Small factories want to load machines, pack boxes and do light assembly beside their people, with no fence. Their loads weigh a few kilograms, the jobs change monthly, and they have no robot engineer. They need a six-axis collaborative robot arm, delivered with a two-finger gripper, a force sensor and the head of its bench stand. It must stop when it touches someone, and must not drop its load when power or a processor fails. One person with hand tools must be able to replace any joint.

We build machines in our own metal shop, 3,000 arms a year. Tooling money covers at most six large tools for the arm's structure.

| Need | Target or limit |
|---|---|
| Reach, shoulder axis to last wrist axis | 1300 mm |
| Load on the tool face, gripper and sensor included | 10 kg |
| Speed | 120°/s at base and shoulder, 180°/s elsewhere |
| Turning range | a full turn each way; elbow ±150° |
| Repeatability | ±0.1 mm |
| Mass of the arm without stand, sensor and gripper | 32 kg at most |
| Grip width | 75 mm at least |
| Protection | IP54 |
| Supply, from a separate control box | 48 V DC, 25 A, 30 A for a second; 350 W mean |
| Tool face | ISO 9409-1-50-4-M6; eight-pin M8 socket with 24 V, 600 mA |
| Foot | four M8 bolts and two 8 mm dowels on a 170 mm circle |
| Bench | holds an 88.9 mm pipe |
| Works cost without sensor and gripper | €9,000 at most |

# The design

## What 10 kg at 1300 mm asks of each joint

Stretched level, the load puts 10 × 9.81 × 1.300 = 128 N·m on the shoulder and 10 × 9.81 × 0.688 = 67 N·m on the elbow. The arm's own links add an estimated 119 and 44, which makes 247 and 111. At the wrists, a load centred 200 mm beyond the tool face gives 10 × 9.81 × √(0.116² + 0.292²) = 31 N·m. Sensor and gripper take about 2 of the 10 kg.

Each joint gets its own frameless motor and a 100:1 strain wave gear. The flexspline is held and the circular spline is the output, which makes 101:1.

| Joint | Load, N·m | Gear's mean / joint's peak | Motor × 101 | Brake slips at |
|---|---|---|---|---|
| Base, shoulder (size 32) | 247 | 270 / 330 | 18 A × 0.23 × 101 = 418 | 434 |
| Elbow (size 25) | 111 | 135 / 150 | 12 × 0.16 × 101 = 194 | 192 |
| Wrists (size 17) | 31 and own links | 39 / 56 | 6 × 0.12 × 101 = 73 | 63 |

The motors reach each peak if the gear passes on 79% of their torque. Crossed rollers inside each gear carry the tilting load, so no other output bearing is needed.

## Choices, sized at the limits

| Choice | Alternative | Why it loses |
|---|---|---|
| Three joint sizes | Six bodies, each fitted to its joint | With the elbow's second body, seven casting dies alone against six large tools |
| Size 17 wrists | Size 25, saving one die | 1.23 kg more gear and motor in each: 3 × 1.23 × 9.81 × 1.2 = 43 N·m, or 3.4 kg of payload |
| Forearm beside the upper arm | Both tubes in one plane | Their ends meet with 61° between them, so the elbow folds 119° at most, not 150° |
| High-torque gears from base to elbow | Ordinary gears of the same sizes | Their mean ratings of 216 and 108 N·m lie under the loads of 247 and 111: at full stretch they could hold only 7.5 kg for good |
| Ø110 upper tube | The forearm's Ø86 tube | The load bends it 1.0 mm at the tool instead of 0.4 |
| Screws inside the seam | Screws outside the barrel | The Ø150 joint grows a collar of at least Ø170 |
| Pin brake | Friction brake on the same linings | Its magnet must lift about 200 N; the pin's lifts 1.35 N |
| Motor current, one force sensor at the tool | A torque sensor in every joint | Six more sensors against the cost limit |

Base, shoulder and elbow also share one set of shaft bearings, brake hubs and star wheels, again for cost.

## Joining joints that one person can part

Ten screws stand started in each port. The next joint's flange has keyholes: it drops over the heads, turns 9° to a pin, and an open spanner tightens the screws through the seam. The upper arm's and forearm's screwed ends use plain holes instead.

At 8 N·m an M6 screw clamps with 8 / (0.2 × 0.006) = 6.7 kN. Ten at 65.5 mm radius hold 10 × 6700 × 0.0655 × 0.15 = 658 N·m by friction, above the 499 N·m at which the strongest clutch slips. M4 and M3 screws hold 281 and 124 N·m against 221 and 72. When the load drives the joint, the gear's friction raises these slipping torques to about 499 / 0.79 = 632, 280 and 91 N·m. That leaves the M6 and M4 screws under a tenth, on assumed friction: slip tests must settle their strength class and tightening before release.

A slit PTFE ring fills each seam and a rubber ring closes over it.

## Holding the load with the power off

In each joint, springs lift two hardened pins between the spokes of a star wheel on the motor shaft; two solenoids hold them clear while power is on. The wheel slips between two linings, so a stop at speed doesn't break the gear: 350 N × 0.35 × 2 × 17.55 mm = 4.3 N·m, or 434 N·m at the joint, within 15%. That lies over the 247 N·m load and, even at 632 N·m with the gear's friction, under 647, the momentary limit of even an ordinary gear of this size.

Three spokes leave gaps of at least 4.8 ms at full speed, and the pin needs an estimated 4.4 ms. So thin a margin isn't proof: if pins miss in tests at full speed, their springs must be stronger. With four spokes a whole pitch lasts only 5.0 ms, before spoke and pin take their share. The price is a wide pitch: with one pin, a joint could sink up to 120° / 101 = 1.2° before it catches. With the gripper stretched out too, a load 200 mm beyond the tool face would sink 0.0207 × (1498 + 886 + 314) = 56 mm, which can crush a hand under the gripper. The second pin therefore stands half a pitch from the first and halves the sinking to 28 mm. At full reach that leaves 13 mm from the shoulder, and 22 mm if elbow and first wrist joint sink too. Even 28 mm can hurt a hand; the force left on it is to be tested. If it exceeds ISO/TS 15066, a third pin must shorten the drop. The second solenoid takes 7% of a wrist's small board; whether the circuit still fits there is to be checked.

## Wires through six turning joints

Limited to a turn each way, the joints need no slip rings. Two supply wires and a bus pair run through a hollow steel axle on each joint's centreline, gripped at both ends so that they only twist. Supply wires are 2.5 mm² to the elbow and 1.3 mm² beyond. Sensor and gripper have their own cables, strapped outside.

The axle also carries the magnet of an absolute encoder at the lid end, so the arm knows each joint's angle within its turn at switch-on; which turn it is in, the controller must remember. A second encoder reads the motor shaft.

## Heat in a closed arm

IP54 rules out open vents, and 350 W over six joints is 58 W each. The housings are therefore metal, with the stator bonded into them. Each drive board lies on a 3 mm aluminium plate. Six steel pillars carry its heat to the housing at 18 mm / (6 × 26 mm² × 0.05 W/mm·K) = 2.3 K/W; the elbow has four, so 3.5, and a wrist three, so 4.6.

## Pieces and how they are made

| Pieces | Material | Process and what it asks |
|---|---|---|
| Housings, elbow counterpart | aluminium A380 | Die-cast: 18,000 housings a year pay for dies. Draft, ribbed ports, machined seats |
| Arm tubes | aluminium 6063-T6 | Extruded, sawn, bored; bonded to their ends, with pins or screws to clock them |
| Base, tube ends, flanges, end plates, tool flange, adapters | aluminium 6061-T6 | Turned; milled or drilled; all but the end plates anodised |
| Input shafts | 42CrMo4 | Turned from tube, seal tracks hardened, seats ground |
| Cable axles, brake hubs | steel C45 | Turned and ground |
| Star wheels, pressure washers | spring steel | Blanked |
| Heat plates, guide plates | 5052-H32, stainless 304 | Cut from sheet |
| Lids | PP | Injection moulded, on die-cut foam gaskets |
| Slide rings, flat rings | PTFE, NBR | Turned and slit; moulded |
| Stand head | steel S235 | Cut, welded, then faced and drilled |

Gears, motors, bearings, seals, encoders, solenoids, sensor and gripper are bought.

The large ports take steel thread inserts. An M6 hole would need a 4.5 mm core pin nearly 50 mm long; the insert's M10 hole allows 8.3 mm.

## Order of assembly and service

1. Bond the stator into the housing; slide in the gear with its shaft and rotor, and screw it down.
2. Press on the brake hub while the shaft's bare front end stands on an anvil. Then fit the output flange with its axle.
3. From the lid end, fit pins, heat plate, board and guide plate, then thread the wires.
4. Couple the joints from the base outward, plug in, and close seams and lids.
5. Fit sensor and gripper.

To replace a joint, open its lid, unplug, open the seams, loosen the screws and twist it off; at the shoulder, the upper arm's own screws come right out.

## Check against the brief

| Target | Verdict |
|---|---|
| Reach 1300 mm | Met: 612 + 572.3 + 115.7 = 1300 |
| Load 10 kg | Met in moving work: 247 and 111 N·m leave a quarter of each peak for speeding up. For a permanent hold at full stretch the gears suffice if the links' estimate holds; whether motors and boards stay cool enough is to be tested. Centred 200 mm beyond the tool face, the load brings the shoulder to about 10 × 9.81 × 1.498 + 119 = 266 N·m and the elbow to 10 × 9.81 × (0.572 + 0.314) + 44 = 131 N·m, under the gears' mean ratings of 270 and 135, but by only 4 N·m: the links must be weighed, and lightened if over the estimate. The elbow's peak of 150 then leaves little for speeding up, which the controller must respect |
| Speed | The highest motor voltage is 0.16 × √(2/3) × 317 rad/s = 41 V, under 48. Full speed under full load to be tested |
| Turning range | Met by the joints alone: ±360°, elbow ±165°. A wide bench stops the shoulder sooner, and whether the cables strapped outside allow full turns is to be tested. One base turn winds at least π × 150 = 471 mm round the barrel, so they first need longer loops than drawn |
| Repeatability | To be tested |
| Mass 32 kg | Met: 29.0 kg |
| Grip 75 mm | Met: 85 mm |
| IP54 | To be tested |
| 25 A | Met only if the controller plans moves within it: at mean torque and full speed, shoulder and elbow alone would take 990 W / 0.79 / 48 V = 26 A. With the base as well, or at peak torque, they would pass 30 A |
| 350 W mean | To be tested, with the temperature of boards and motors, also while they hold 10 kg at full stretch |
| Tool face, foot, bench pipe | Met: four M6 on 50 mm with a 63 mm spigot; four M8 and two 8 mm dowels on 170 mm; 88.9 mm pipe |
| Tool socket, 24 V 600 mA | Fitted; output to be tested |
| Stops on touch | To be tested |
| Holds without power | Met by the clutches' torque (at least 370, 163 and 53 N·m against 266, 131 and 31 plus own links) and the gripper's self-locking gearbox, after sinking up to 28 mm at the gripper from rest; a moving arm slips further before it stops. Coming down at 120°/s, the load alone carries the shoulder on by 10 × 1.3² × 2.09² / 2 / (434 − 247) = 0.2 rad, 0.26 m at the tool. The whole slip must be worked out, and speed near people limited to suit |
| One-person joint swap | Hand tools suffice; to be tested |
| Six large tools | Met: four casting dies and at most two tube dies |
| €9,000 | Not costed; due before release. Shared joint sizes, shared shaft parts and no joint torque sensors serve it; high-torque gears and a second brake solenoid in each joint weigh against it |

Two electrical weak spots remain. The brakes set without a processor only if the control box pulls the 48 V rail below 43 V after a stop, so the box's specification includes a braking chopper that then holds the rail at 42 V. And no fuse opens on a short at the tool socket; its converter must live on its own current limit.

design.py (build123d, millimetres) builds the pieces and their assembly, and ends with product, the parts list, where each made piece names the folder of its shop programs. Its other words: bodies: what moves as one, the first standing still; joins: how the copies of a body hold; joints: a tree, each at 0 in the pose drawn; stops: copies that meet at the end of a range; loops: pins that close a linkage; couples: gears, screws, belts and cables; followers: pushed along until they touch; springs: their two ends; cables: drawn only; order: each copy with the way it comes from, and how far; show: about six seconds of the product at work; stands: false if it is held, hung or bolted down; mounted: what a wall, door or bench holds; carries: the load of its use; yearly: how many are made in a year; spec: the ratings, loads, sizes and flows of such a product; drives: what moves each axis; tools: tool points with their payload. Part 1 of 4:

FILE: design.py
"""Six-axis collaborative robot arm, 10 kg at 1300 mm, with force sensor, two-finger gripper and the head of its stand."""

from collections import defaultdict
from dataclasses import dataclass
from functools import cache
from math import cos, degrees, hypot, radians, sin, sqrt, tan

from build123d import *


# ---------------------------------------------------------------- Links and pose
STAND_HEIGHT = 110  # bench top to mounting face
SHOULDER_HEIGHT = 127.3  # mounting face to J2
UPPER_ARM = 612  # J2 to J3
FOREARM = 572.3  # J3 to J4
WRIST_OFFSET = 163.9  # J1 to J5, sideways
TOOL_OFFSET = 92.2  # J5 to the tool face
UPPER_ARM_RISE = 70  # degrees above level
FOREARM_DIP = 43  # degrees below level
BASE_TURN = 12  # the bolt square against the plane of the arm
TOOL_TURN = 35
ELBOW_FOLD = 165  # either way from straight; the module turns 360 each way, but here the wrist meets the shoulder, so the joint's range ends here
RATIO = 101  # a 100:1 gear with its flexspline held and its circular spline as the output

# ---------------------------------------------------------------- Standard parts
PITCH = {2: 0.4, 2.5: 0.45, 3: 0.5, 4: 0.7, 5: 0.8, 6: 1, 8: 1.25}
CLEARANCE = {2: 2.4, 2.5: 2.7, 3: 3.4, 4: 4.5, 5: 5.5, 6: 6.6, 8: 8.5}
CAP_HEAD = {2: (3.8, 1.5), 3: (5.5, 2.5), 4: (7, 3), 5: (8.5, 4), 6: (10, 5), 8: (13, 6)}  # ISO 4762: head, key
BUTTON_HEAD = {2.5: (4.7, 1.3, 1.5), 3: (5.7, 1.65, 2)}  # ISO 7380: head, height, key
HEX_HEAD = {3: (5.5, 2), 4: (7, 2.8), 6: (10, 4)}  # ISO 4017: across flats, height
WASHER = {3: (7, 0.5), 4: (9, 0.8), 6: (12, 1.6)}  # ISO 7089: outside, thickness
SLIP = 0.03  # play a side in a pilot
GEAR_PLAY = 0.005  # a side in the three pilots that centre the wave generator to 0.02 of run-out: transition fits, for which housing and flange are warmed to 60 C
PRESS = 0.02  # interference a side on ground seats
BEARING_FIT = (0.004, 0.006)  # interference a side on the shaft (k5) and in the end plate; retaining rings take the thrust
BEARING_CLEARANCE = "C3"  # ISO 5753: more than normal, since both rings of a rear bearing are tight
BOND = 0.05  # glue line between machined faces
SEAL_CONE = 20  # degrees: the lead-in that opens a seal's lip onto its track

# ---------------------------------------------------------------- Keyhole coupling and seam
COUPLING_ANGLES = [side * a for side in (1, -1) for a in range(30, 151, 30)]
TWIST = 9  # degrees from the eye of a keyhole to its stop
PILOT = 4.5  # depth of a port's recess
LIP = 2  # wall round that recess
SEAM_START = 5.5  # from the flange face to the slide ring
SEAM_EDGE = 0.3  # break on a tube end's shoulder, which lies open beside the flat ring
KEY_PLATE = 6.5
RING_WALL = 1.2  # slide ring and flat ring
RING_PLAY, PILOT_PLAY = 0.3, 0.08  # a side
RING_STRETCH, RING_LAND = 0.021, 1  # the share by which a flat ring is moulded under its seat, and the root of a land
RING_BEAD = (0.9, 1.2, 0.3)  # the bead on a flat ring's edge: width, height, squeeze
RING_SLIT = (1, 30)  # in a slide ring: width, slant
STOP_PIN = (3, 8, 5, 2.98)  # diameter, length, depth in its hole, reamer
INSERT = (10, 1.25, 10)  # bonded steel bushes in the large port, whose deep bosses need stouter core pins than an M6 hole takes: thread, pitch, length
INSERT_SUNK = 0.3  # under the seat, so that the flange beds on the machined face
ALIGN_SCREW, ALIGN_AT = 2.5, 2.2
ALIGN_SPOT = (5.5, 0.8)  # the seat of its head in a casting: diameter, depth

# ---------------------------------------------------------------- Castings and lids
WALL = 3
DECK = 5  # wall behind the motor
WEB = 4  # wall behind the gear
RIM_WALL = RIB = 2.5
DRAFT, DEEP_DRAFT, RIB_DRAFT = 1.5, 1.1, 2
STOCK = 0.5
LID_WALL = 2.2
LID_SKIRT = 1.7  # how far a lid reaches down over its housing
LID_BEAD = (2, 3.6)  # width and height of the bead round its edge
LID_ROWS = [(0, 0), (0.03, 0.25), (0.06, 0.5), (0.095, 0.7), (0.14, 0.85), (0.2, 0.945), (0.27, 0.99), (0.33, 1)]  # inset per radius, share of the height
LID_FLOOR, LID_POCKET = 2, 7  # under and round a screw head
GASKET, GASKET_FITTED, GASKET_WIDTH = 3, 2.1, 3.8  # closed-cell foam, squeezed by a third
SKIRT_PLAY, GASKET_GRIP = 0.25, 0.3  # a side: the skirt round its housing, and the gasket's oversize, by which it stays in the lid

# ---------------------------------------------------------------- The stack under a lid, measured from the deck
PILLARS = {"Lower": (18, 8, 10), "Middle": (18, 0, 0), "Upper": (7, 6, 0), "Long": (40, 8, 0)}  # M3: body, stud below, stud above; 0 is a tapped end
HEAT_PLATE, PAD, BOARD, GUIDE_PLATE = 3, 0.6, 1.6, 1
HEAT_AT = PILLARS["Lower"][0]
BOARD_AT = HEAT_AT + HEAT_PLATE + WASHER[3][1]  # the pillars clamp the board on washers, which squeezes the pad by a sixth
PARTS_AT = BOARD_AT + BOARD
GUIDE_AT = PARTS_AT + PILLARS["Middle"][0]
WIRE_CREST = GUIDE_AT - 1.7
LID_AT = GUIDE_AT + GUIDE_PLATE + PILLARS["Upper"][0]
HUB_AT, HUB_LENGTH, DISC_SEAT, HUB_FLAT = 1, 13, 11.6, 0.8  # brake hub
WAVE_FITTED, PRESSURE_WASHER, LINING, STAR = 2.8, 1, 0.6, 1.5  # the slip clutch on that hub
WAVE_AT = 2.7  # this and the next three from the hub's end
WASHER_AT = WAVE_AT + WAVE_FITTED
STAR_AT = WASHER_AT + PRESSURE_WASHER + LINING
HUB_FLANGE_AT = STAR_AT + STAR + LINING
SPOKES = 3  # at full speed a gap lasts 4.8 ms or more, and the collar rises through the wheel in 4.4 at most
BRAKE_PIN = (4, 9, 2.5, 5)  # its guides in deck and heat-sink plate, collar, collar height, stop shoulder
BRAKE_STROKE, BRAKE_CLEAR, BRAKE_OVERRUN = 2.5, 0.8, 0.3  # when released: collar to wheel, and shoulder to deck
COLLAR_AT = HUB_AT + STAR_AT - BRAKE_CLEAR - BRAKE_PIN[2]
BRAKE_SPRING = (0.35, 6.2, 3.5, 11)  # wire, outside, active coils, free length: 1.35 N released, 0.8 N set
BEARING_SPRING = 0.8  # fitted height of the spring behind the front bearing
SOLENOID = (16, 14, 15)
SOLENOID_SCREWS = [(-5.5, 4), (5.5, 4)]
READER = (11, 16, 3)  # motor encoder head
READER_SCREWS = [(2.5, -5.5), (2.5, 5.5)]
BRAKE_ANGLES = (90, 30)  # two pins, half a pitch of the star wheel apart, so that a joint sinks half as far before one catches
READER_ANGLE, LEAD_ANGLE, ABSOLUTE_ANGLE = 330, 135, 225
READER_SLOT = (9, 4)  # it passes the plug, so that a board comes off alone
LEAD_CLEAR, LEAD_SEAT = 2, 3  # the sleeve round the motor leads: off the star wheel, and into the deck
READER_SLEEVE = (3, 7)  # place and height of the sleeve that takes its cable through plate and board
MAGNET_AT, MAGNET = PARTS_AT + 4.5, 5  # ring of the output encoder: place, and the height of ring and of hub
SET_SCREW, SET_SCREW_ANGLE = (2, 4), 250
AXLE_HEAD, AXLE_FLAT = 1.5, (4, 0.3)  # the head's height and overhang; width and depth of the set screw's flat
PLUGS = {"Power": (10, 5.5, 8), "Motor": (14, 5.5, 8), "Signal": (6, 4.5, 6), "Encoder": (8.5, 4.5, 6), "Tool": (13, 4.5, 6), "Harness": (12, 4.5, 6)}
POLE, POLES = 4, {"Power": (2, 5), "Motor": (3, 4.5)}  # single-pole plugs, which pass axle and sleeve beside the other wires: diameter; count, pitch
HARNESS = [("red plastic", 15.5), ("black plastic", 10.5), ("white plastic", 4)]  # 48 V, ground, bus pair: place in the row of plugs, from its middle
WIRE, HEAVY_WIRE = 2, 2.6  # 1.3 and 2.5 mm2 of fine strands in thin-wall ETFE for 150 C; the bus pair is as thick as the first
BEND = 3.1  # radius of a wire's bends, in diameters
WIRE_GAP, RISER_CLEAR = 0.3, 3.5  # between the three wires of a bundle; from the port's bundle to the edge of board and plates
SERPENTINE, GUIDE_BAND = (4, 35), 6  # the guide plate's springs: pitch, half angle; width of its band and arms
AXLE_END = 0.5  # this and the next from the guide plate's underside
BUSH_FOOT, BUSH_ROOF, BUSH_FLANGE = -2.5, 1.5, 2.2
BUSH_WALL, BUSH_PLAY, BUSH_BARB, BUSH_SLIT, BUSH_KEY = 1.5, 0.1, 0.3, 2.2, 2  # play and barb a side
GROMMET = (3, 0.8, 0.3)  # length in its bore, flange, squeeze a side
GROMMET_AT = GUIDE_AT + BUSH_ROOF + GROMMET[0]
LINER_WALL, LINER_PROUD = 0.3, 0.3  # the PTFE tube in a cable axle
TIE, TIE_SADDLE, TIE_HOLE = (2.5, 1), 3, 3.2  # the strap's width and thickness; how far it holds the wires off the guide plate


@dataclass(frozen=True)
class Spindle:
    """Diameters of what turns with a motor; base, shoulder and elbow share one set"""

    name: str
    bearing: str
    journal: float
    bearing_outside: float
    bearing_width: float
    inner_ring: float
    cam_seat: float
    rotor_seat: float
    hub_seat: float
    bore: float
    axle: float
    axle_bore: float
    star_bore: float
    clip_groove: tuple  # for the clutch's lugless circlip: diameter, ring thickness
    star: float
    disc: float
    magnet: float
    lining: float
    lead_hole: float
    plug_row: float  # from the axis to the four plugs of the harness
    port_wire: float
    shaft_seal: tuple  # on the journal: outside, width
    axle_seal: tuple  # between shaft and axle: outside, width
    shaft_ring: tuple  # lugless retaining ring: groove diameter, thickness, breadth
    bore_ring: tuple  # likewise

    pin_radius = property(lambda s: s.star / 2 + 2.5)
    axle_foot = property(lambda s: s.axle + 0.5)
    axle_end = property(lambda s: s.axle - 1)
    hub_r = property(lambda s: s.star_bore / 2 - 0.1)
    eye = property(lambda s: s.axle_end / 2 + BUSH_WALL)  # radius of the hole in the guide plate


HEAVY = Spindle(
    "Large", "6805", 25, 37, 7, 28.8, cam_seat=28, rotor_seat=24, hub_seat=22, bore=18, axle=15, axle_bore=12, star_bore=30, clip_groove=(29, 1.2), star=56, disc=48, magnet=36,
    lining=40, lead_hole=10, plug_row=26, port_wire=HEAVY_WIRE, shaft_seal=(32, 4), axle_seal=(21, 3), shaft_ring=(24.2, 1.2, 2), bore_ring=(38.2, 1.5, 2.3),
)
LIGHT = Spindle(
    "Small", "6803", 17, 26, 5, 19.9, cam_seat=19, rotor_seat=16, hub_seat=15, bore=12, axle=10, axle_bore=7, star_bore=20, clip_groove=(19, 1.2), star=38, disc=32, magnet=24,
    lining=27, lead_hole=8, plug_row=19, port_wire=WIRE, shaft_seal=(23, 3), axle_seal=(14, 3), shaft_ring=(16.4, 1.2, 1.75), bore_ring=(26.8, 1.2, 1.75),
)


@dataclass(frozen=True)
class Module:
    """One size of joint. Its origin is where the port's axis crosses the joint's, with z toward the lid and x out of the port."""

    name: str
    spindle: Spindle
    r: float  # barrel and port
    out: float  # to the face of the output flange
    port: float  # to the seat in the port
    top: float  # to the top of the lid
    rim: float  # to the middle of the slanted rim
    slant: float
    seam: float  # from the flange face to the barrel
    deck: float
    bolt: tuple  # coupling: thread, length, radius
    lid_angles: tuple
    lid_radius: float
    gear_size: int
    gear_r: float
    spline_r: float
    cup_r: float
    stack: tuple  # from the flange face: circular spline, outer ring, end plate, shoulder
    teeth_width: float
    gear_screw: tuple  # thread, length, radius
    flange_screw: tuple  # thread, length, radius
    motor: tuple  # stator, rotor, stack length, end turns
    grams: tuple  # flexspline, circular spline, wave generator, stator, rotor
    rating: tuple  # the gear's greatest mean N m, the joint's peak N m, degrees a second, A rms at that peak, the motor's N m per A
    clutch: tuple  # the slip clutch's wave spring: newtons as fitted, free length
    lead: float  # the wires of the motor and those in the axle

    end = property(lambda m: m.seam - m.out)
    shoulder = property(lambda m: m.stack[3] - m.out)
    stator_top = property(lambda m: m.deck - DECK - 1 - m.motor[3])
    flange_floor = property(lambda m: m.stack[0] - m.spindle.bearing_width - BEARING_SPRING)
    plate = property(lambda m: m.stack[3] - m.stack[2])
    rear_bearing = property(lambda m: m.stack[3] - m.spindle.shaft_seal[1] - 2 - m.spindle.bearing_width)  # from the flange face
    sleeve_r = property(lambda m: m.motor[0] / 2 + WALL)
    riser = property(lambda m: (m.sleeve_r + m.r - WALL) / 2)  # where the wires climb from the port
    board_r = property(lambda m: m.lid_radius + 5)
    gear_angles = property(lambda m: [(m.lid_angles[0] + a) % 360 for a in range(0, 360, 30)])


LARGE = Module(
    "Large", HEAVY, r=75, out=93, port=83, top=92, rim=55, slant=20, seam=13.5, deck=32, bolt=(6, 16, 65.5), lid_angles=(30, 90, 150, 210, 270, 330), lid_radius=60,
    gear_size=32, gear_r=71, spline_r=55, cup_r=40.5, stack=(15, 27, 57, 62), teeth_width=14, gear_screw=(5, 45, 66), flange_screw=(5, 20, 50),
    motor=(110, 64, 30, 9), grams=(1450, 1250, 300, 1450, 430), rating=(270, 330, 120, 18, 0.23), clutch=(350, 5.2), lead=HEAVY_WIRE,
)
MEDIUM = Module(
    "Medium", HEAVY, r=58, out=71.8, port=63, top=72, rim=45.5, slant=18, seam=11, deck=13, bolt=(4, 14, 50), lid_angles=(45, 135, 225, 315), lid_radius=47,
    gear_size=25, gear_r=55, spline_r=42.5, cup_r=31, stack=(14, 20, 43, 47), teeth_width=10, gear_screw=(4, 35, 51), flange_screw=(4, 16, 38.5),
    motor=(85, 49, 16, 7), grams=(680, 560, 140, 600, 170), rating=(135, 150, 180, 12, 0.16), clutch=(155, 5.2), lead=WIRE,
)
SMALL = Module(
    "Small", LIGHT, r=45, out=65.7, port=50, top=59, rim=35.5, slant=20, seam=11.5, deck=2, bolt=(3, 12, 38), lid_angles=(60, 180, 300), lid_radius=34,
    gear_size=17, gear_r=40, spline_r=30, cup_r=21.5, stack=(11, 15, 33, 37), teeth_width=6.5, gear_screw=(3, 30, 37), flange_screw=(3, 14, 27),
    motor=(60, 33, 13, 5), grams=(310, 240, 60, 240, 70), rating=(39, 56, 180, 6, 0.12), clutch=(75, 4.8), lead=WIRE,
)
FLANGE_ANGLES = [22.5 * (k + 0.5) for k in range(16)]  # the threads in a gear's output ring

# ---------------------------------------------------------------- Base, tubes, elbow and tool flange
BASE_HEIGHT = SHOULDER_HEIGHT - LARGE.out
BASE_D, BASE_RIM = 190, 10
BASE_RIB, BASE_RIB_ANGLES = (6, 93, 24, 7), (120, 240)  # width, radius of its toe, height at the barrel, blend
BASE_BORE, BASE_FLOOR = 112, 3
BASE_BOLTS, BASE_ANGLES, BASE_SPOT = 85, (45, 135, 225, 315), (16, 8.5)  # radius; diameter and height of a bolt's seat
BASE_DOWELS, BASE_DOWEL, DOWEL_SLOT = (90, 270), (8, 20, 12), 10  # angles; diameter, length, depth in the stand; the second hole is a slot
GLAND_AT, GLAND_FLAT, GLAND_SPOT = 23, 74, 22.5
ELBOW_SEAT = LARGE.out + LARGE.port + SMALL.out + SMALL.port - WRIST_OFFSET - MEDIUM.out  # forearm axis to J3's flange
ELBOW_DECK = MEDIUM.deck + LID_AT - PILLARS["Long"][0]
UPPER_TUBE, FORE_TUBE = (110, 3), (86, 2.5)  # diameter, wall
PORT_BOSS = {LARGE: 16, MEDIUM: 7, SMALL: 6}  # width round a coupling thread
FLARE = {LARGE: 28, MEDIUM: 23}  # length of a screwed tube end
FLARE_SCREW = {LARGE: 25, MEDIUM: 20}
NECK = 17  # length of a keyhole tube end
SPIGOT, SPIGOT_WALL = 22, 4  # bonded inside a tube's bored and faced end
TUBE_PIN = (5, 10)  # two flush dowels clock a tube on its end and back the bond
TUBE_SCREWS = (7, 15)
UPPER_TUBE_LENGTH = UPPER_ARM - LARGE.port - FLARE[LARGE] - MEDIUM.port - NECK
FORE_TUBE_LENGTH = FOREARM - MEDIUM.port - FLARE[MEDIUM] - SMALL.port - NECK
TOOL_LENGTH = TOOL_OFFSET - SMALL.out
TOOL_SPIGOT, TOOL_RECESS, TOOL_STEP, TOOL_BOLTS = 63, 31.5, 6.5, 25  # ISO 9409-1-50-4-M6
TOOL_ANGLES = (45, 135, 225, 315)
TOOL_DOWEL = (6, 20, 6)  # diameter, length, depth in the tool flange
TOOL_POCKET, TOOL_LEDGE, TOOL_FLOOR, TOOL_BOARD_SCREWS = 62, 12, 15, 26
TOOL_RELIEF = (59, 0.8, 7.5, 4.5)  # keeps the board's copper off the ledge: across, deep, the land round each screw, corner radius
TOOL_PLUGS = {"Harness": (7, -19), "Tool": (24, 0)}  # the second takes the socket's lead
TOOL_LOOP = (-17, -5, 3)  # the slack by which the harness is plugged in before the flange goes on: x, z, pitch of its wires
SOCKET_AT, SOCKET_FLAT, SOCKET_WIDTH = 9, 42.5, 13
SOCKET_COLLAR, SOCKET_HEXAGON, SOCKET_THREAD = (12, 2.7), (9, 3), 6  # across and high; the collar lifts the hexagon out of the slot, and the cap covers it
SOCKET_NOSE = SOCKET_COLLAR[1] + SOCKET_HEXAGON[1]
CAP_SKIRT, CAP_DEPTH = SOCKET_HEXAGON[1] + 0.3, SOCKET_HEXAGON[1] + SOCKET_THREAD + 1

# ---------------------------------------------------------------- Sensor, gripper and stand
SENSOR_PLATE, SENSOR, SPACER, COUPLER = (116, 9), (92, 38), (84, 8), (75, 14)  # diameter, height
SENSOR_BOLTS, SENSOR_FLANGE = 52, 5
SENSOR_DOWEL, SPACER_DOWEL, DOWEL_ENTRY = 270, 180, 5  # angles of the dowels on the sensor's two faces, and how far they enter it
ADAPTER_SLOT = (6.03, 7)  # width and length of the radial slots by which those dowels pass sensor plate and spacer
SPACER_STEP, COUPLER_WEB = 3, 3  # the spacer's ISO 9409-1-50-4-M6 spigot in the coupling; what is left under the screw heads
COUPLER_RIM = (2, 1.5)  # wall, height
CONTACTS, CONTACTS_AT, CONTACT_HEIGHT = (5, 2, 2.5), (0, -13), 4  # the coupling's spring contacts: columns, rows, pitch
GRIPPER_DOWEL, GRIPPER_DOWEL_ANGLE = (4, 10), 270
GRIPPER_BOLTS, GRIPPER_ANGLES, GRIPPER_FOOT = 31.5, (60, 120, 240, 300), 8
KNUCKLE_PIVOT, LINK_PIVOT, FINGER_LINK = (30.6, 55), (12.7, 61.5), 57  # across, along
FINGER_ANGLE, FINGER_SHUT, FINGER_OPEN = -3, -4.5, 42
GRIPPER_BODY, KNUCKLE_WIDTH, FINGER_WIDTH, LINK_WIDTH, FINGER_TIP = (74, 60, 79), 12, 22, 35, 34
STAND_PLATE, STAND_COLUMN, GUSSET = (196, 19), (88.9, 5), (50, 76, 10)
STAND_EDGE = 0.5  # break on both rims of the plate
STRAPS = {"Upper": (150, 478), "Forearm": (116, 494)}  # from the link's first axis
STRAP, STRAP_TURNS = (9, 1.5), (75, 35)
TOOL_CABLE = 5
CABLE_GUARD = (7, 27, 1.5)  # the coil round the gripper's cable: diameter, length, pitch
ARM_CABLE, FERRITE = 9, (26, 36)

ON_FLOOR = (Align.CENTER, Align.CENTER, Align.MIN)
HANGING = (Align.CENTER, Align.CENTER, Align.MAX)


# ================================================================ Sketches and features that many pieces share
def polar(radius, angle, z=0):
    return Vector(radius * cos(radians(angle)), radius * sin(radians(angle)), z)


def lean(depth, draft=DRAFT):
    """How far a drafted wall moves over that depth."""
    return depth * tan(radians(draft))


def section(*corners, rounded=False):
    """Half section of a round piece. A corner is (radius, z) or (radius, z, its chamfer or radius)."""
    with BuildSketch(Plane.XZ) as half:
        with BuildLine():
            Polyline(*[c[:2] for c in corners], close=True)
        make_face()
        for r, z, size in (c for c in corners if len(c) == 3):
            (fillet if rounded else chamfer)(half.vertices().sort_by_distance((r, z, 0))[0], size)
    return half.sketch


def bar(a, b, width):
    """A round-ended bar from a to b in the sketch being built."""
    SlotCenterPoint((Vector(a) + Vector(b)) / 2, b, width)


def ring_section(bore, outside, length, edge=None):
    broken = (edge,) if edge else ()
    return section((bore / 2, 0, *broken), (outside / 2, 0, *broken), (outside / 2, length, *broken), (bore / 2, length, *broken))


@dataclass(frozen=True)
class Bore:
    """A drilled hole: its mouth, direction, size and full-size depth; tapped to a depth, or reamed."""

    at: Vector
    along: Vector
    d: float
    depth: float
    tapped: float = 0
    reamed: bool = False
    fine: float = 0

    pitch = property(lambda h: h.fine or PITCH[h.d])
    drill = property(lambda h: round(h.d - h.pitch + 0.01, 1) if h.tapped else round(h.d - 0.2 * h.reamed, 1))


def tapped(at, along, d, length, fine=0):
    """A blind thread for a screw that enters by that length."""
    pitch = fine or PITCH[d]
    return Bore(Vector(at), Vector(along), d, length + 3.5 * pitch, tapped=length + 1.75 * pitch, fine=fine)


def drill(holes):
    """Cuts the holes out of the piece being built."""
    tools = []
    for h in holes:
        full = min(h.tapped, h.depth) or h.depth - h.reamed
        steps = [(h.d / 2, full), (h.drill / 2, full), (h.drill / 2, h.depth)] if full < h.depth else [(h.d / 2, full)]
        with BuildPart() as tool:
            revolve(section((0, -0.5), (h.d / 2, -0.5), *steps, (0, h.depth + 0.3 * h.drill)), Axis.Z)
        tools.append(Plane(h.at, z_dir=h.along) * tool.part.solid())
    add(tools, mode=Mode.SUBTRACT)


def seat_holes(m, seat=Plane.XY, aligned=True):
    """The receiving half of a coupling: ten threads, the stop pin's hole and the alignment screw's."""
    d, length, radius = m.bolt
    place = seat.from_local_coords
    holes = [tapped(place(polar(radius, a)), -seat.z_dir, d, length - KEY_PLATE) for a in COUPLING_ANGLES]
    holes.append(Bore(place(polar(radius, 180)), -seat.z_dir, STOP_PIN[3], STOP_PIN[2] + 1, reamed=True))
    return holes + [Bore(place((m.r, 0, ALIGN_AT)), -seat.x_dir, CLEARANCE[ALIGN_SCREW], LIP + 0.5)] * aligned


def seat_lip(m):
    """Corners of the lip that pilots a flange, from the outside in."""
    return [(m.r, PILOT - 0.1), (m.r - LIP, PILOT - 0.1, 0.4), (m.r - LIP, 0)]


def key_rim(m):
    """Corners of a keyhole plate's rim: pilot, bright lip, and the step for the slide ring."""
    pilot, step = m.r - LIP - PILOT_PLAY, m.r - 2 * RING_WALL - RING_PLAY
    return [(pilot, 0, 0.5), (pilot, PILOT), (m.r, PILOT), (m.r, SEAM_START), (step, SEAM_START), (step, KEY_PLATE)]


def key_slots(m):
    """Start angles of the slots in a keyhole plate; the last is the stop pin's."""
    d, _, radius = m.bolt
    return [*COUPLING_ANGLES, 180 + degrees(((CLEARANCE[d] - STOP_PIN[0]) / 2 - 0.1) / radius)]


def key_eye(m):
    return WASHER[m.bolt[0]][0] + 0.5


def keyholes(m):
    d, _, radius = m.bolt
    with BuildSketch() as slots:
        for start in key_slots(m):
            SlotArc(Edge.make_three_point_arc(*(polar(radius, start + TWIST * k / 2) for k in range(3))), CLEARANCE[d])
        with Locations([polar(radius, a + TWIST) for a in COUPLING_ANGLES]):
            Circle(key_eye(m) / 2)
    return slots.sketch


def align_hole(m):
    return tapped((m.r - LIP - PILOT_PLAY, 0, ALIGN_AT), (-1, 0, 0), ALIGN_SCREW, 4 + ALIGN_SPOT[1])


# ================================================================ Housings and lids
def port_plane(m):
    return Plane((m.port, 0, 0), x_dir=(0, 0, 1), z_dir=(1, 0, 0))


def rim_plane(m, lift=0, share=0, top=0):
    """The slanted rim, lifted; with a share, a plane that far on the way to the level top."""
    slope = tan(radians(m.slant)) * (1 - share)
    return Plane((0, 0, (m.rim + lift) * (1 - share) + top * share), x_dir=(1, 0, slope), z_dir=(-slope, 0, 1))


def oval(plane, radius):
    """Where a slanted plane cuts a cylinder of that radius."""
    with BuildSketch(plane) as cut:
        Ellipse(radius / plane.z_dir.Z, radius)
    return cut.sketch


@cache
def port_neck(m):
    """The port and its blend: a loft from the round mouth to a saddle just under the barrel's skin."""
    low, high = -m.end - 0.8, m.r + 3

    def point(angle, t):
        s, c = sin(radians(angle)), cos(radians(angle))
        y = (m.r - 0.12) * s * (1 - 0.22 * c * c)
        foot = Vector(sqrt((m.r - 0.06) ** 2 - y * y), y, ((high + low) / 2 + (high - low) / 2 * c) * c * (1 + 0.3 * s * s))
        corner = Vector(m.r * (hypot(c, 0.3 * s) - 0.05 * s * s), m.r * s, m.r * c)
        return Vector(m.port - 0.3, m.r * s, m.r * c) * (1 - t) ** 2 + corner * (2 * t * (1 - t)) + foot * t**2

    rows = [[point(7.5 * k, step / 4) for k in range(48)] for step in range(5)]
    rows = [[Vector(m.port + PILOT + STOCK, p.Y, p.Z) for p in rows[0]], *rows, [Vector(0, 0.9 * p.Y, p.Z) for p in rows[-1]]]
    rings = [Wire([Edge.make_spline(row, periodic=True, parameters=list(range(49)))]) for row in rows]
    walls = [Shell.make_loft(run, ruled=len(run) == 2).face() for run in (rings[:2], rings[1:-1], rings[-2:])]
    return Solid(Shell([*walls, Face(rings[0]), Face(rings[-1])]))


@cache
def housing_skin(m, end):
    with BuildPart() as skin:
        with Locations((0, 0, end - STOCK)):
            Cylinder(m.r, m.top - end, align=ON_FLOOR, rotation=(0, 0, 180))
        split(bisect_by=rim_plane(m), keep=Keep.BOTTOM)
        add(port_neck(m))
    return skin.part


def lid_pockets(m, grow=0):
    """The screw pockets, open to the outside; grown by a wall, the bosses under them."""
    floor = m.deck + LID_AT + (0 if grow else LID_FLOOR)
    with BuildPart() as pockets:
        with BuildSketch(Plane.XY.offset(floor)):
            with PolarLocations(m.lid_radius + 8, len(m.lid_angles), m.lid_angles[0]):
                SlotCenterToCenter(16, LID_POCKET + 2 * grow)
        extrude(amount=m.top - floor + 1, taper=-3)
    return pockets.part


@cache
def lid_skin(m):
    width, height = LID_BEAD
    with BuildPart() as skin:
        loft([oval(rim_plane(m, lift), m.r + out) for lift, out in ((-LID_SKIRT, width), (height - 0.8, width - 0.1), (height, width - 0.8))], ruled=True)
        loft([oval(rim_plane(m, height - 1, share, m.top), m.r * (1 - inset) + 0.6) for inset, share in LID_ROWS])
        add(lid_pockets(m), mode=Mode.SUBTRACT)
    return skin.part


@cache
def lid_room(m):
    with BuildPart() as room:
        loft([oval(rim_plane(m, GASKET_FITTED - 0.3, share, m.top - LID_WALL), m.r * (1 - inset) + 0.6 - LID_WALL) for inset, share in LID_ROWS])
        add(lid_pockets(m, LID_WALL - 0.4), mode=Mode.SUBTRACT)
        loft([oval(rim_plane(m, lift), m.r + play) for lift, play in ((-LID_SKIRT - 1, 0.5), (GASKET_FITTED, SKIRT_PLAY))])
        with Locations([polar(m.lid_radius, a, m.deck + LID_AT - 0.5) for a in m.lid_angles]):
            Cylinder(CLEARANCE[3] / 2, LID_FLOOR + 0.5, align=ON_FLOOR)
    return room.part


def make_lid(m):
    with BuildPart() as lid:
        add(lid_skin(m))
        add(lid_room(m), mode=Mode.SUBTRACT)
    return lid.part


def make_lid_gasket(m):
    outside = m.r + SKIRT_PLAY + GASKET_GRIP
    with BuildPart() as gasket:
        with BuildSketch():
            for radius, mode in ((outside, Mode.ADD), (outside - GASKET_WIDTH, Mode.SUBTRACT)):
                Ellipse(radius / cos(radians(m.slant)), radius, mode=mode)
        extrude(amount=GASKET)
    return gasket.part


def radial_ribs(inner, outer, width, top, bottom, angles, draft=DRAFT):
    """Round-ended ribs that widen from their top down."""
    with BuildPart() as ribs:
        with BuildSketch(Plane.XY.offset(top)):
            with Locations([Rot(Z=a) * Pos((inner + outer) / 2, 0) for a in angles]):
                SlotCenterToCenter(outer - inner, width)
        extrude(amount=top - bottom, dir=(0, 0, -1), taper=-draft)
    return ribs.part


def core_pin(h, depth, draft=RIB_DRAFT):
    """Adds to the core being built the tapered pin that hollows the boss of a thread."""
    with Locations(Plane(h.at - h.along, z_dir=h.along)):
        Cone(h.drill / 2 - 0.25, h.drill / 2 - 0.25 - lean(depth + 1, draft), depth + 1, align=ON_FLOOR)


def barrel_wall(m, floor):
    """Corners of the room inside a barrel, from its floor out past the rim."""
    return [(m.r - RIM_WALL - lean(m.top - floor, DEEP_DRAFT), floor, 1.5), (m.r - RIM_WALL, m.top), (0, m.top)]


@cache
def gear_core(m):
    """The rooms for gear and stator, as cast."""
    start, step, stop, roof = m.end - STOCK - 1, m.shoulder - STOCK, m.stator_top - STOCK, m.deck - DECK
    gear, stator, eye = m.gear_r - 0.3, m.motor[0] / 2 - 0.3, m.spindle.journal / 2 + 1
    with BuildPart() as core:
        rooms = [(gear, start), (gear - lean(step - start), step, 1), (stator, step), (stator - lean(stop - step), stop, 0.8), (stator - 3, stop), (stator - 3.5, roof, 1.5)]
        revolve(section((0, start), *rooms, (eye + 0.4, roof), (eye, m.deck), (0, m.deck), rounded=True), Axis.Z)
        if m is LARGE:
            for h in gear_holes(m):
                core_pin(h, h.depth)
    return core.part


@cache
def lid_core(m):
    """The room round the motor's sleeve and over the deck, less the bosses for gear screws and pillars."""
    web, d = m.shoulder + WEB, m.gear_screw[0]
    with BuildPart() as core:
        revolve(section((0, m.deck), (m.sleeve_r, m.deck), (m.sleeve_r + lean(m.deck - web), web, 1.5), *barrel_wall(m, web), rounded=True), Axis.Z)
        add(radial_ribs(m.sleeve_r, m.r, d + 3, m.shoulder + round(gear_holes(m)[0].depth + 2.7), web - 1, m.gear_angles), mode=Mode.SUBTRACT)
        add(radial_ribs(m.sleeve_r, m.r, 5.5, m.deck, web - 1, m.lid_angles, DEEP_DRAFT), mode=Mode.SUBTRACT)
    return core.part


def port_holes(m, seat=None):
    *screws, pin, alignment = seat_holes(m, seat or port_plane(m))
    d, pitch, length = INSERT
    return [*(tapped(h.at, h.along, d, length + INSERT_SUNK, pitch) if m is LARGE else h for h in screws), pin, alignment]


@cache
def port_core(m):
    """The ribbed pockets in a port, its slot-shaped wire channel and its recess, as cast."""
    floor, inside, channel, radius = round(0.36 * m.r) - m.port, m.r - WALL - 0.3, round(m.r / 3), m.bolt[2]
    with BuildPart() as core:
        revolve(section((0, floor), (inside - lean(-floor, DEEP_DRAFT), floor), (inside, STOCK), (0, STOCK)), Axis.Z)
        add(radial_ribs(radius, m.r, PORT_BOSS[m], 1, floor - 1, COUPLING_ANGLES, DEEP_DRAFT), mode=Mode.SUBTRACT)
        add(radial_ribs(radius, m.r, 2 * STOP_PIN[0], 1, floor - 1, [180]), mode=Mode.SUBTRACT)
        for a in range(60, 301, 30):
            add(radial_ribs(channel / 2, radius, RIB, 1, floor - 1, [a]), mode=Mode.SUBTRACT)
        add(radial_ribs(0, m.r, channel + 2 * RIB, 1, floor - 1, [0]), mode=Mode.SUBTRACT)
        if m is LARGE:
            for h in port_holes(m, Plane.XY)[: len(COUPLING_ANGLES)]:
                core_pin(h, -floor - 1, DEEP_DRAFT)
        with Locations((0, 0, -m.port)):
            Cylinder(max(m.r - 1, m.gear_r + RIB), 3 * m.r, rotation=(0, 90, 0), mode=Mode.SUBTRACT)
        with BuildSketch(Plane.XY.offset(1)):
            bar((0, 0), (inside - 1 - channel / 2, 0), channel)
        extrude(amount=m.port + 1 - m.riser, dir=(0, 0, -1), taper=RIB_DRAFT)
        revolve(section((0, STOCK), (m.r - LIP - STOCK - 0.3, STOCK), (m.r - LIP - STOCK + 0.1, PILOT + 2), (0, PILOT + 2)), Axis.Z)
    return port_plane(m) * core.part


@cache
def housing_casting(m):
    with BuildPart() as casting:
        add(housing_skin(m, m.end))
        for core in (gear_core(m), lid_core(m), port_core(m)):
            add(core, mode=Mode.SUBTRACT)
    return casting.part


def cut_seat(m, seat):
    """Machines a coupling's recess and lip, and the seat of its alignment screw, in the casting being built."""
    with BuildPart() as recess:
        revolve(section((0, 0), (0, PILOT + 2), (m.r + 0.5, PILOT + 2), (m.r + 0.5, PILOT - 0.1), *seat_lip(m)[1:]), Axis.Z)
    add(seat * recess.part, mode=Mode.SUBTRACT)
    with Locations(Plane(seat.from_local_coords((m.r, 0, ALIGN_AT)), z_dir=seat.x_dir)):
        Cylinder(ALIGN_SPOT[0] / 2, 2 * ALIGN_SPOT[1], mode=Mode.SUBTRACT)


def housing_bore(m):
    """Gear seat and stator seat, bored in one setting."""
    stator = m.motor[0] / 2
    return section((0, m.end - 2), (m.r + 0.3, m.end - 2), (m.r + 0.3, m.end), (m.gear_r, m.end, 0.5), (m.gear_r, m.shoulder), (stator, m.shoulder, 0.5), (stator, m.stator_top), (0, m.stator_top))


def lead_spot(m):
    s = m.spindle
    return polar(max((m.motor[0] + m.motor[1]) / 4, (s.star + s.lead_hole) / 2 + LEAD_CLEAR), LEAD_ANGLE)


def gear_holes(m):
    d, length, radius = m.gear_screw
    return [tapped(polar(radius, a, m.shoulder), (0, 0, 1), d, length + m.stack[1] - m.stack[3]) for a in m.gear_angles]


def deck_holes(m):
    down = Vector(0, 0, -1)
    return [
        *gear_holes(m),
        *(tapped(polar(m.lid_radius, a, m.deck), down, 3, PILLARS["Lower"][1]) for a in m.lid_angles),
        *(Bore(polar(m.spindle.pin_radius, a, m.deck), down, BRAKE_PIN[0], DECK + 2, reamed=True) for a in BRAKE_ANGLES),
        Bore(lead_spot(m) - down * m.deck, down, m.spindle.lead_hole, DECK + 2),
    ]


def make_housing(m):
    with BuildPart() as housing:
        add(housing_casting(m))
        revolve(housing_bore(m), Axis.Z, mode=Mode.SUBTRACT)
        cut_seat(m, port_plane(m))
        drill(port_holes(m) + deck_holes(m))
    return housing.part


ELBOW_FACE = Plane((0, 0, -ELBOW_SEAT), x_dir=(-1, 0, 0), z_dir=(0, 0, -1))
ELBOW_END = -ELBOW_SEAT - PILOT
ELBOW_HOLES = [tapped(polar(MEDIUM.lid_radius, a, ELBOW_DECK), (0, 0, -1), 3, PILLARS["Long"][1]) for a in MEDIUM.lid_angles]


@cache
def elbow_cores():
    m, floor, eye = MEDIUM, WEB - ELBOW_SEAT, MEDIUM.r / 2
    with BuildPart() as recess:
        seat = -ELBOW_SEAT - STOCK
        revolve(section((0, ELBOW_END - 2), (m.r - LIP - STOCK + 0.1, ELBOW_END - 2), (m.r - LIP - STOCK - 0.3, seat), (eye + 0.4, seat), (eye, floor), (0, floor)), Axis.Z)
    with BuildPart() as room:
        revolve(section((0, floor), *barrel_wall(m, floor), rounded=True), Axis.Z)
        add(radial_ribs(m.bolt[2], m.r, 7, floor + 8.5, floor - 1, COUPLING_ANGLES), mode=Mode.SUBTRACT)
        add(radial_ribs(m.bolt[2], m.r, 6, floor + 4, floor - 1, [0]), mode=Mode.SUBTRACT)
        add(radial_ribs(m.lid_radius, m.r, 5.5, ELBOW_DECK, floor - 1, m.lid_angles, DEEP_DRAFT), mode=Mode.SUBTRACT)
    return recess.part, room.part, port_core(m)


@cache
def elbow_casting():
    with BuildPart() as casting:
        add(housing_skin(MEDIUM, ELBOW_END))
        for core in elbow_cores():
            add(core, mode=Mode.SUBTRACT)
    return casting.part


def make_elbow_counterpart():
    with BuildPart() as counterpart:
        add(elbow_casting())
        cut_seat(MEDIUM, ELBOW_FACE)
        cut_seat(MEDIUM, port_plane(MEDIUM))
        drill(seat_holes(MEDIUM, ELBOW_FACE) + port_holes(MEDIUM) + ELBOW_HOLES)
    return counterpart.part


def slide_ring_section(m):
    width = m.seam - SEAM_START - 0.15
    return section((m.r - 2 * RING_WALL, 0), (m.r, 0), (m.r, 1.5), (m.r - RING_WALL, 1.5), (m.r - RING_WALL, width), (m.r - 2 * RING_WALL, width))


def slit_plane(m):
    """On the outside of a slide ring, in the middle of its slit."""
    return Plane((m.r, 0, (m.seam - SEAM_START) / 2), x_dir=(0, 1, 0), z_dir=(1, 0, 0))


def make_slide_ring(m):
    """The slit lets it open over the seam's lip, and the flat ring draws it shut."""
    with BuildPart() as ring:
        revolve(slide_ring_section(m), Axis.Z)
        with BuildSketch(slit_plane(m)):
            Rectangle(RING_SLIT[0], m.seam, rotation=RING_SLIT[1])
        extrude(amount=-3 * RING_WALL, mode=Mode.SUBTRACT)
    return ring.part


def make_flat_ring(m):
    """At its free size; z = 0 on the slide ring's lip. Its own tension holds it on its two lands, and only the bead on its edge is squeezed."""
    width, height, squeeze = RING_BEAD
    seat, tip = m.r - RING_WALL, m.seam - SEAM_START - 1.5 + squeeze
    bore = round(seat * (1 - RING_STRETCH), 1)
    outside = [(m.r + 0.2, 0, 0.2), (m.r + 0.2, tip - height, 0.2), (bore + width, tip - height), (bore + width / 2, tip)]
    relief = [(bore, tip - height - RING_LAND / 2), (seat - 0.2, tip - height - RING_LAND), (seat + 0.1, (tip - height) / 2), (seat - 0.2, RING_LAND), (bore, RING_LAND / 2)]
    with BuildPart() as ring:
        revolve(section((bore, 0), *outside, (bore, tip), *relief), Axis.Z)
    return ring.part


# ================================================================ Base, tubes and tool flange
BASE_SEAT = Plane.XY.offset(BASE_HEIGHT)
BASE_HOLES = [Bore(polar(BASE_BOLTS, a, BASE_SPOT[1]), Vector(0, 0, -1), CLEARANCE[8], BASE_SPOT[1] + 0.5) for a in BASE_ANGLES]
BASE_DOWEL_HOLE, BASE_DOWEL_SLOT = (Bore(polar(BASE_BOLTS, a), Vector(0, 0, 1), BASE_DOWEL[0] + 0.03, BASE_RIM + 1.5, reamed=True) for a in BASE_DOWELS)
GLAND_HOLE = Bore(Vector(GLAND_FLAT, 0, GLAND_AT), Vector(-1, 0, 0), 16, 26, tapped=23, fine=1.5)


RIB_SLOPE = [(BASE_RIB[1], BASE_RIM), (LARGE.r, BASE_RIB[2])]


def base_section(foot=((LARGE.r, BASE_RIM),)):
    lip = [(r, z + BASE_HEIGHT, *edge) for r, z, *edge in seat_lip(LARGE)]
    return section((0, 0), (BASE_D / 2, 0, 0.5), (BASE_D / 2, BASE_RIM, 1), *foot, *lip, (BASE_BORE / 2, BASE_HEIGHT, 0.5), (BASE_BORE / 2, BASE_FLOOR), (0, BASE_FLOOR))


def make_base():
    width, toe, height, blend = BASE_RIB
    with BuildPart() as base:
        revolve(base_section(RIB_SLOPE), Axis.Z)
        with BuildSketch(Plane.XY.offset(BASE_RIM)) as bays:
            Circle(BASE_D)
            Circle(LARGE.r, mode=Mode.SUBTRACT)
            with PolarLocations(BASE_D / 2, len(BASE_RIB_ANGLES), BASE_RIB_ANGLES[0], BASE_RIB_ANGLES[1] - BASE_RIB_ANGLES[0], endpoint=True):
                Rectangle(toe, width, mode=Mode.SUBTRACT)
            fillet(bays.vertices().filter_by(lambda v: abs(hypot(v.X, v.Y) - LARGE.r) < 0.01 and v.X < 0), blend)
        extrude(amount=height, mode=Mode.SUBTRACT)
        with Locations([h.at for h in BASE_HOLES]):
            Cylinder(BASE_SPOT[0] / 2, BASE_RIM, align=ON_FLOOR, mode=Mode.SUBTRACT)
        with Locations(Plane(GLAND_HOLE.at, z_dir=(1, 0, 0))):
            Cylinder(GLAND_SPOT / 2, 3, align=ON_FLOOR, mode=Mode.SUBTRACT)
        with BuildSketch(Plane(BASE_DOWEL_SLOT.at)):
            SlotOverall(DOWEL_SLOT, BASE_DOWEL_SLOT.d, rotation=BASE_DOWELS[1])
        extrude(amount=BASE_RIM, mode=Mode.SUBTRACT)
        drill(seat_holes(LARGE, BASE_SEAT) + BASE_HOLES + [BASE_DOWEL_HOLE, GLAND_HOLE])
    return base.part


def tube_screw_spots(radius, start=0):
    return [Vector(radius, 0, start + z) for z in TUBE_SCREWS]


def socket_radius(tube):
    return tube[0] / 2 - tube[1] + STOCK


def tube_pin_holes(radius, z, fit):
    return [Bore(polar(radius, a, z), polar(-1, a), TUBE_PIN[0] + fit, SPIGOT_WALL + 2, reamed=True) for a in (90, 270)]


def spigot_pin_holes(tube, start):
    return tube_pin_holes(socket_radius(tube) - BOND, start + SPIGOT / 2, -0.02)


UPPER_TUBE_HOLES = [h for z in (SPIGOT / 2, UPPER_TUBE_LENGTH - SPIGOT / 2) for h in tube_pin_holes(UPPER_TUBE[0] / 2, z, 0.03)]
FORE_TUBE_HOLES = [
    *tube_pin_holes(FORE_TUBE[0] / 2, FORE_TUBE_LENGTH - SPIGOT / 2, 0.03),
    *(Bore(at, Vector(-1, 0, 0), ALIGN_SCREW + 0.1, FORE_TUBE[1] + 1) for at in tube_screw_spots(FORE_TUBE[0] / 2)),
]
ELBOW_END_HOLES = spigot_pin_holes(UPPER_TUBE, NECK)
WRIST_END_HOLES = [tapped(at, (-1, 0, 0), ALIGN_SCREW, SPIGOT_WALL + 0.5) for at in tube_screw_spots(socket_radius(FORE_TUBE) - BOND, NECK)]


def make_tube(tube, length, holes):
    outside, bore, socket = tube[0] / 2, tube[0] / 2 - tube[1], socket_radius(tube)
    end = [(bore, SPIGOT + 1), (socket, SPIGOT + 1), (socket, 0, 0.4), (outside, 0)]
    with BuildPart() as pipe:
        revolve(section(*end, *((r, length - z, *edge) for r, z, *edge in reversed(end))), Axis.Z)
        drill(holes)
    return pipe.part


def tube_spigot(tube, start):
    outside = socket_radius(tube) - BOND
    return [(tube[0] / 2, start), (outside, start), (outside, start + SPIGOT, 1), (outside - SPIGOT_WALL, start + SPIGOT, 0.5)]


def flared_end_section(m, tube):
    face, spigot = m.seam + 3, tube_spigot(tube, FLARE[m])
    with BuildSketch(Plane.XZ) as half:
        groove = [(m.r - 2 * RING_WALL - RING_PLAY, m.seam), (m.r, m.seam, SEAM_EDGE)]
        add(Plane.XZ.to_local_coords(section(*key_rim(m)[:-1], *groove, (m.r, face, 1.5), (tube[0] / 2, face), *spigot, (spigot[-1][0], 0, 0.5)).face()))
        fillet(half.vertices().sort_by_distance((tube[0] / 2, face, 0))[0], FLARE[m] - face - 1)
    return half.sketch


def flare_holes(m):
    d, length, radius = m.bolt
    seat = FLARE_SCREW[m] - length + KEY_PLATE
    return [Bore(polar(radius, a, seat), Vector(0, 0, -1), CLEARANCE[d], seat + 0.5) for a in COUPLING_ANGLES]


def flare_pin_hole(m):
    return Bore(polar(m.bolt[2], 180), Vector(0, 0, 1), STOP_PIN[0] + 0.2, 4)


def make_flared_end(m, tube):
    with BuildPart() as end:
        revolve(flared_end_section(m, tube), Axis.Z)
        with Locations([h.at for h in flare_holes(m)]):
            Cylinder(m.bolt[0], FLARE[m], align=ON_FLOOR, mode=Mode.SUBTRACT)
        drill([*flare_holes(m), flare_pin_hole(m), align_hole(m), *spigot_pin_holes(tube, FLARE[m])])
    return end.part


def keyhole_end_section(m, tube):
    neck, spigot = m.bolt[2] - m.bolt[0] - 1, tube_spigot(tube, NECK)
    bore = [(spigot[-1][0], NECK), (neck - SPIGOT_WALL, NECK, 0.5), (neck - SPIGOT_WALL, 0, 0.5)]
    return section(*key_rim(m), (neck, KEY_PLATE), (neck, m.seam), (m.r, m.seam, SEAM_EDGE), (m.r, m.seam + 1), *spigot, *bore)


def make_keyhole_end(m, tube, holes):
    with BuildPart() as end:
        revolve(keyhole_end_section(m, tube), Axis.Z)
        extrude(keyholes(m), KEY_PLATE, mode=Mode.SUBTRACT)
        drill([align_hole(m), *holes])
    return end.part


TOOL_FACE_HOLES = [*(tapped(polar(TOOL_BOLTS, a, -TOOL_LENGTH), (0, 0, 1), 6, 7.5) for a in TOOL_ANGLES), Bore(polar(TOOL_BOLTS, 0, -TOOL_LENGTH), Vector(0, 0, 1), TOOL_DOWEL[0], TOOL_DOWEL[2] + 1.2, reamed=True)]
TOOL_BOARD_HOLES = [tapped((0, side * TOOL_BOARD_SCREWS, -TOOL_LEDGE), (0, 0, -1), 3, 6 - BOARD) for side in (1, -1)]
SOCKET_HOLE = Bore(Vector(SOCKET_FLAT, 0, -SOCKET_AT), Vector(-1, 0, 0), 8, SOCKET_FLAT - TOOL_POCKET / 2 + 0.5, tapped=8, fine=1)


def tool_flange_section():
    step, relief = TOOL_STEP - TOOL_LENGTH, TOOL_BOARD_SCREWS - 7
    face = [(0, step), (TOOL_RECESS / 2, step), (TOOL_RECESS / 2, -TOOL_LENGTH, 0.5), (TOOL_SPIGOT / 2, -TOOL_LENGTH, 0.5), (TOOL_SPIGOT / 2, step), (SMALL.r, step, 2)]
    pocket = [(TOOL_POCKET / 2, 0, 0.5), (TOOL_POCKET / 2, -TOOL_LEDGE), (relief, -TOOL_LEDGE), (relief, -TOOL_FLOOR), (0, -TOOL_FLOOR)]
    return section(*face, *seat_lip(SMALL), *pocket)


def make_tool_flange():
    across, deep, land, corner = TOOL_RELIEF
    with BuildPart() as flange:
        revolve(tool_flange_section(), Axis.Z)
        with BuildSketch(Plane.XY.offset(-TOOL_LEDGE)) as relief:
            Circle(across / 2)
            with Locations([(h.at.X, h.at.Y) for h in TOOL_BOARD_HOLES]):
                Circle(land / 2, mode=Mode.SUBTRACT)
            fillet(relief.vertices().filter_by_position(Axis.X, -land, land), corner)
        extrude(amount=-deep, mode=Mode.SUBTRACT)
        with BuildSketch(Plane(SOCKET_HOLE.at, x_dir=(0, 1, 0), z_dir=(1, 0, 0))):
            Rectangle(SMALL.r, SOCKET_WIDTH)
        extrude(amount=5, mode=Mode.SUBTRACT)
        drill(seat_holes(SMALL) + TOOL_FACE_HOLES + TOOL_BOARD_HOLES + [SOCKET_HOLE])
    return flange.part


def make_tool_board():
    with BuildPart() as board:
        with BuildSketch():
            Circle(TOOL_POCKET / 2 - 0.7)
            with Locations([(h.at.X, h.at.Y) for h in TOOL_BOARD_HOLES]):
                Circle(1.6, mode=Mode.SUBTRACT)
        extrude(amount=BOARD)
    return board.part

# ================================================================ What the maker makes for the inside of a joint
def output_flange_section(m):
    s, hub = m.spindle, m.stack[0]
    seat, hole = m.flange_floor, s.axle_foot / 2
    pilot = [(m.spline_r + LIP, KEY_PLATE), (m.spline_r + LIP, hub + 2, 0.3), (m.spline_r, hub + 2, 0.4), (m.spline_r, hub)]
    return section(*key_rim(m), *pilot, (s.bearing_outside / 2, hub, 0.4), (s.bearing_outside / 2, seat), (hole, seat, 0.3), (hole, 0, 0.3))


def flange_holes(m):
    d, _, radius = m.flange_screw
    return [Bore(polar(radius, a, d + 0.5), Vector(0, 0, 1), CLEARANCE[d], m.stack[0] - d) for a in FLANGE_ANGLES]


def make_output_flange(m):
    with BuildPart() as flange:
        revolve(output_flange_section(m), Axis.Z)
        extrude(keyholes(m), KEY_PLATE, mode=Mode.SUBTRACT)
        with Locations([h.at for h in flange_holes(m)]):
            Cylinder(CAP_HEAD[m.flange_screw[0]][0] / 2 + 0.5, KEY_PLATE, align=HANGING, mode=Mode.SUBTRACT)
        drill([*flange_holes(m), align_hole(m)])
    return flange.part


def bore_ring_groove(m):
    """In the end plate, from and to."""
    top = m.rear_bearing - m.stack[2]
    return top - m.spindle.bore_ring[1] - 0.1, top


def end_plate_section(m, grooved=True):
    """The locating bearing lies between a shoulder and a retaining ring, with the shaft seal behind it."""
    s, (low, high) = m.spindle, bore_ring_groove(m)
    seat, mouth, hub, rim = s.bearing_outside / 2 - BEARING_FIT[1], low - 2, s.bearing_outside / 2 + 4, m.gear_r - GEAR_PLAY
    seal, floor, shoulder = s.shaft_seal[0] / 2, m.plate - s.shaft_seal[1], high + s.bearing_width
    groove = [(seat, high), (s.bore_ring[0] / 2, high), (s.bore_ring[0] / 2, low), (seat, low)] * grooved
    bore = [(seal, m.plate, 0.4), (seal, floor), (seal - 0.6, floor), (seal - 0.6, shoulder, 0.5), (seat, shoulder), *groove]
    return section((seat, mouth, 0.4), (hub, mouth, 0.5), (hub, 0), (rim, 0, 0.3), (rim, m.plate, 0.5), *bore)


def diaphragm_relief(m):
    """The room in which the flexspline's brim flexes: inner radius, outer radius, depth."""
    return m.cup_r - 3, m.spline_r + 0.5, m.plate / 2 - 1


def end_plate_holes(m):
    d, _, radius = m.gear_screw
    return [Bore(polar(radius, a), Vector(0, 0, 1), CLEARANCE[d], m.plate + 0.5) for a in m.gear_angles]


def make_end_plate(m):
    inner, outer, depth = diaphragm_relief(m)
    with BuildPart() as plate:
        revolve(end_plate_section(m), Axis.Z)
        revolve(ring_section(2 * inner, 2 * outer, depth), Axis.Z, mode=Mode.SUBTRACT)
        drill(end_plate_holes(m))
    return plate.part


def seal_cone(rise):
    return rise / tan(radians(SEAL_CONE))


def shaft_seats(m):
    """The ground seats of front bearing, wave generator, rear bearing with its seal, and brake hub, as (radius, from, to); z = 0 at the front bearing's shoulder."""
    s, zero = m.spindle, m.stack[0] - m.out
    journal, hub_at = s.journal / 2 + BEARING_FIT[0], m.deck + HUB_AT - zero
    rear = (journal, m.rear_bearing - m.stack[0], m.stator_top - m.motor[2] - 1 - zero)
    return [(journal, -s.bearing_width, 0), (s.cam_seat / 2 + PRESS, 0, m.teeth_width + 0.5), rear, (s.hub_seat / 2 + PRESS, hub_at, hub_at + HUB_LENGTH)]


def shaft_ring_groove(m):
    start = m.rear_bearing + m.spindle.bearing_width - m.stack[0]
    return start, start + m.spindle.shaft_ring[1] + 0.1


def shaft_track(m):
    """The band under the shaft seal that is induction hardened, from and to."""
    return shaft_ring_groove(m)[1] + 0.5, m.stack[3] - m.stack[0] + 1


def input_shaft_section(m, stock=0):
    """The seal goes on over a cone that starts 0.3 inside its free lip; the rotor then stops on that cone."""
    s, (low, high) = m.spindle, shaft_ring_groove(m)
    (journal, start, _), (cam, _, cam_end), (_, bearing_at, rotor_at), (hub, hub_at, end) = ((r + stock, a, b) for r, a, b in shaft_seats(m))
    collar, waist, rotor, groove = s.cam_seat / 2 + 1.2, s.cam_seat / 2, s.rotor_seat / 2 - BOND / 2, s.shaft_ring[0] / 2
    seal, floor = s.axle_seal[0] / 2, start + s.axle_seal[1]
    front = [(s.bore / 2, floor), (seal, floor), (seal, start, 0.3), (journal, start, 0.4 + stock), (journal, 0), (cam, 0, 0.3 + stock), (cam, cam_end), (collar, cam_end)]
    middle = [(collar, cam_end + 3), (waist, cam_end + 3), (waist, bearing_at), (journal, bearing_at), (journal, low), (groove, low), (groove, high), (journal, high)]
    toe = rotor_at + 0.3
    rear = [(journal, toe - seal_cone(journal - rotor)), (rotor, toe), (rotor, hub_at), (hub, hub_at), (hub, end, 0.4 + stock), (s.bore / 2, end)]
    return section(*front, *middle, *rear)


def make_input_shaft(m):
    with BuildPart() as shaft:
        revolve(input_shaft_section(m), Axis.Z)
    return shaft.part


def axle_length(m):
    return m.out + m.deck + GUIDE_AT + AXLE_END


def axle_seats(m):
    """The ground seats in the flange, under the seal, and for encoder ring and bush, as (radius, from, to).
    The cone between the last two starts 0.3 inside the seal's free lip and opens it; the encoder ring stops on it."""
    s, toe = m.spindle, m.out + m.deck + MAGNET_AT + 0.15
    heel = toe - seal_cone((s.axle - s.axle_end) / 2)
    return [(s.axle_foot / 2 + PRESS, 0, m.flange_floor), (s.axle / 2, m.flange_floor, heel), (s.axle_end / 2, toe, axle_length(m))]


def axle_track(m):
    """The band under the axle seal that is induction hardened, from and to."""
    return m.flange_floor, m.flange_floor + BEARING_SPRING + m.spindle.axle_seal[1] + 1


def cable_axle_section(m, stock=0):
    (foot, _, floor), (body, _, heel), (tip, toe, end) = ((r + stock, a, b) for r, a, b in axle_seats(m))
    bore, head = m.spindle.axle_bore / 2, m.spindle.axle / 2 + AXLE_HEAD
    steps = [(foot, 0), (foot, floor - 0.5), (body, floor), (body, heel), (tip, toe), (tip, end, 0.3 + stock)]
    return section((bore, -AXLE_HEAD, 0.4), (head, -AXLE_HEAD, 0.3), (head, 0), *steps, (bore, end, 0.3))


def axle_flat(m):
    return Vector(m.spindle.axle_end / 2 - AXLE_FLAT[1], 0, m.out + m.deck + MAGNET_AT + 1.5 * MAGNET)


def make_cable_axle(m):
    with BuildPart() as axle:
        revolve(cable_axle_section(m), Axis.Z)
        with Locations(axle_flat(m)):
            Box(1, m.spindle.axle, AXLE_FLAT[0], align=(Align.MIN, Align.CENTER, Align.CENTER), mode=Mode.SUBTRACT)
    return axle.part


def clip_groove(s):
    return WAVE_AT - s.clip_groove[1], WAVE_AT + 0.1


def brake_hub_section(s, stock=0):
    """Its flange backs the lining and the code disc, and stands out between the spokes for the claws of a puller."""
    bore, lead, (low, high) = s.hub_seat / 2 - stock, 0.3 + stock, clip_groove(s)
    groove, flange, spigot = s.clip_groove[0] / 2, s.disc / 2 - 0.5, s.star_bore / 2 - 1 - BOND
    journal = [(s.hub_r, 0, 0.3), (s.hub_r, low), (groove, low), (groove, high), (s.hub_r, high), (s.hub_r, HUB_FLANGE_AT)]
    return section((bore, 0, lead), *journal, (flange, HUB_FLANGE_AT, 0.3), (flange, DISC_SEAT, 0.3), (spigot, DISC_SEAT), (spigot, HUB_LENGTH, 0.3), (bore, HUB_LENGTH, lead))


HUB_FLAT_LENGTH = STAR_AT - LINING / 2


def make_brake_hub(s):
    with BuildPart() as hub:
        revolve(brake_hub_section(s), Axis.Z)
        with PolarLocations(s.hub_r - HUB_FLAT, 2):
            Box(2 * HUB_FLAT, s.star_bore, HUB_FLAT_LENGTH, align=(Align.MIN, Align.CENTER, Align.MIN), mode=Mode.SUBTRACT)
    return hub.part


def make_pressure_washer(s):
    """The hub's flats turn it, so that only the linings rub."""
    with BuildPart() as washer:
        with BuildSketch():
            Circle(s.lining / 2)
            with BuildSketch(mode=Mode.SUBTRACT):
                Circle(s.hub_r + 0.1)
                Rectangle(2 * (s.hub_r - HUB_FLAT + 0.1), s.lining, mode=Mode.INTERSECT)
        extrude(amount=PRESSURE_WASHER)
    return washer.part


def make_star_wheel(s):
    root = s.lining / 2
    with BuildPart() as wheel:
        with BuildSketch() as star:
            Circle(root)
            with PolarLocations(s.star / 2 - 6, SPOKES):
                RectangleRounded(12, 4.5, 1)
            fillet(star.vertices().filter_by(lambda v: abs(hypot(v.X, v.Y) - root) < 0.01), 1.5)
            Circle(s.star_bore / 2, mode=Mode.SUBTRACT)
        extrude(amount=STAR)
    return wheel.part
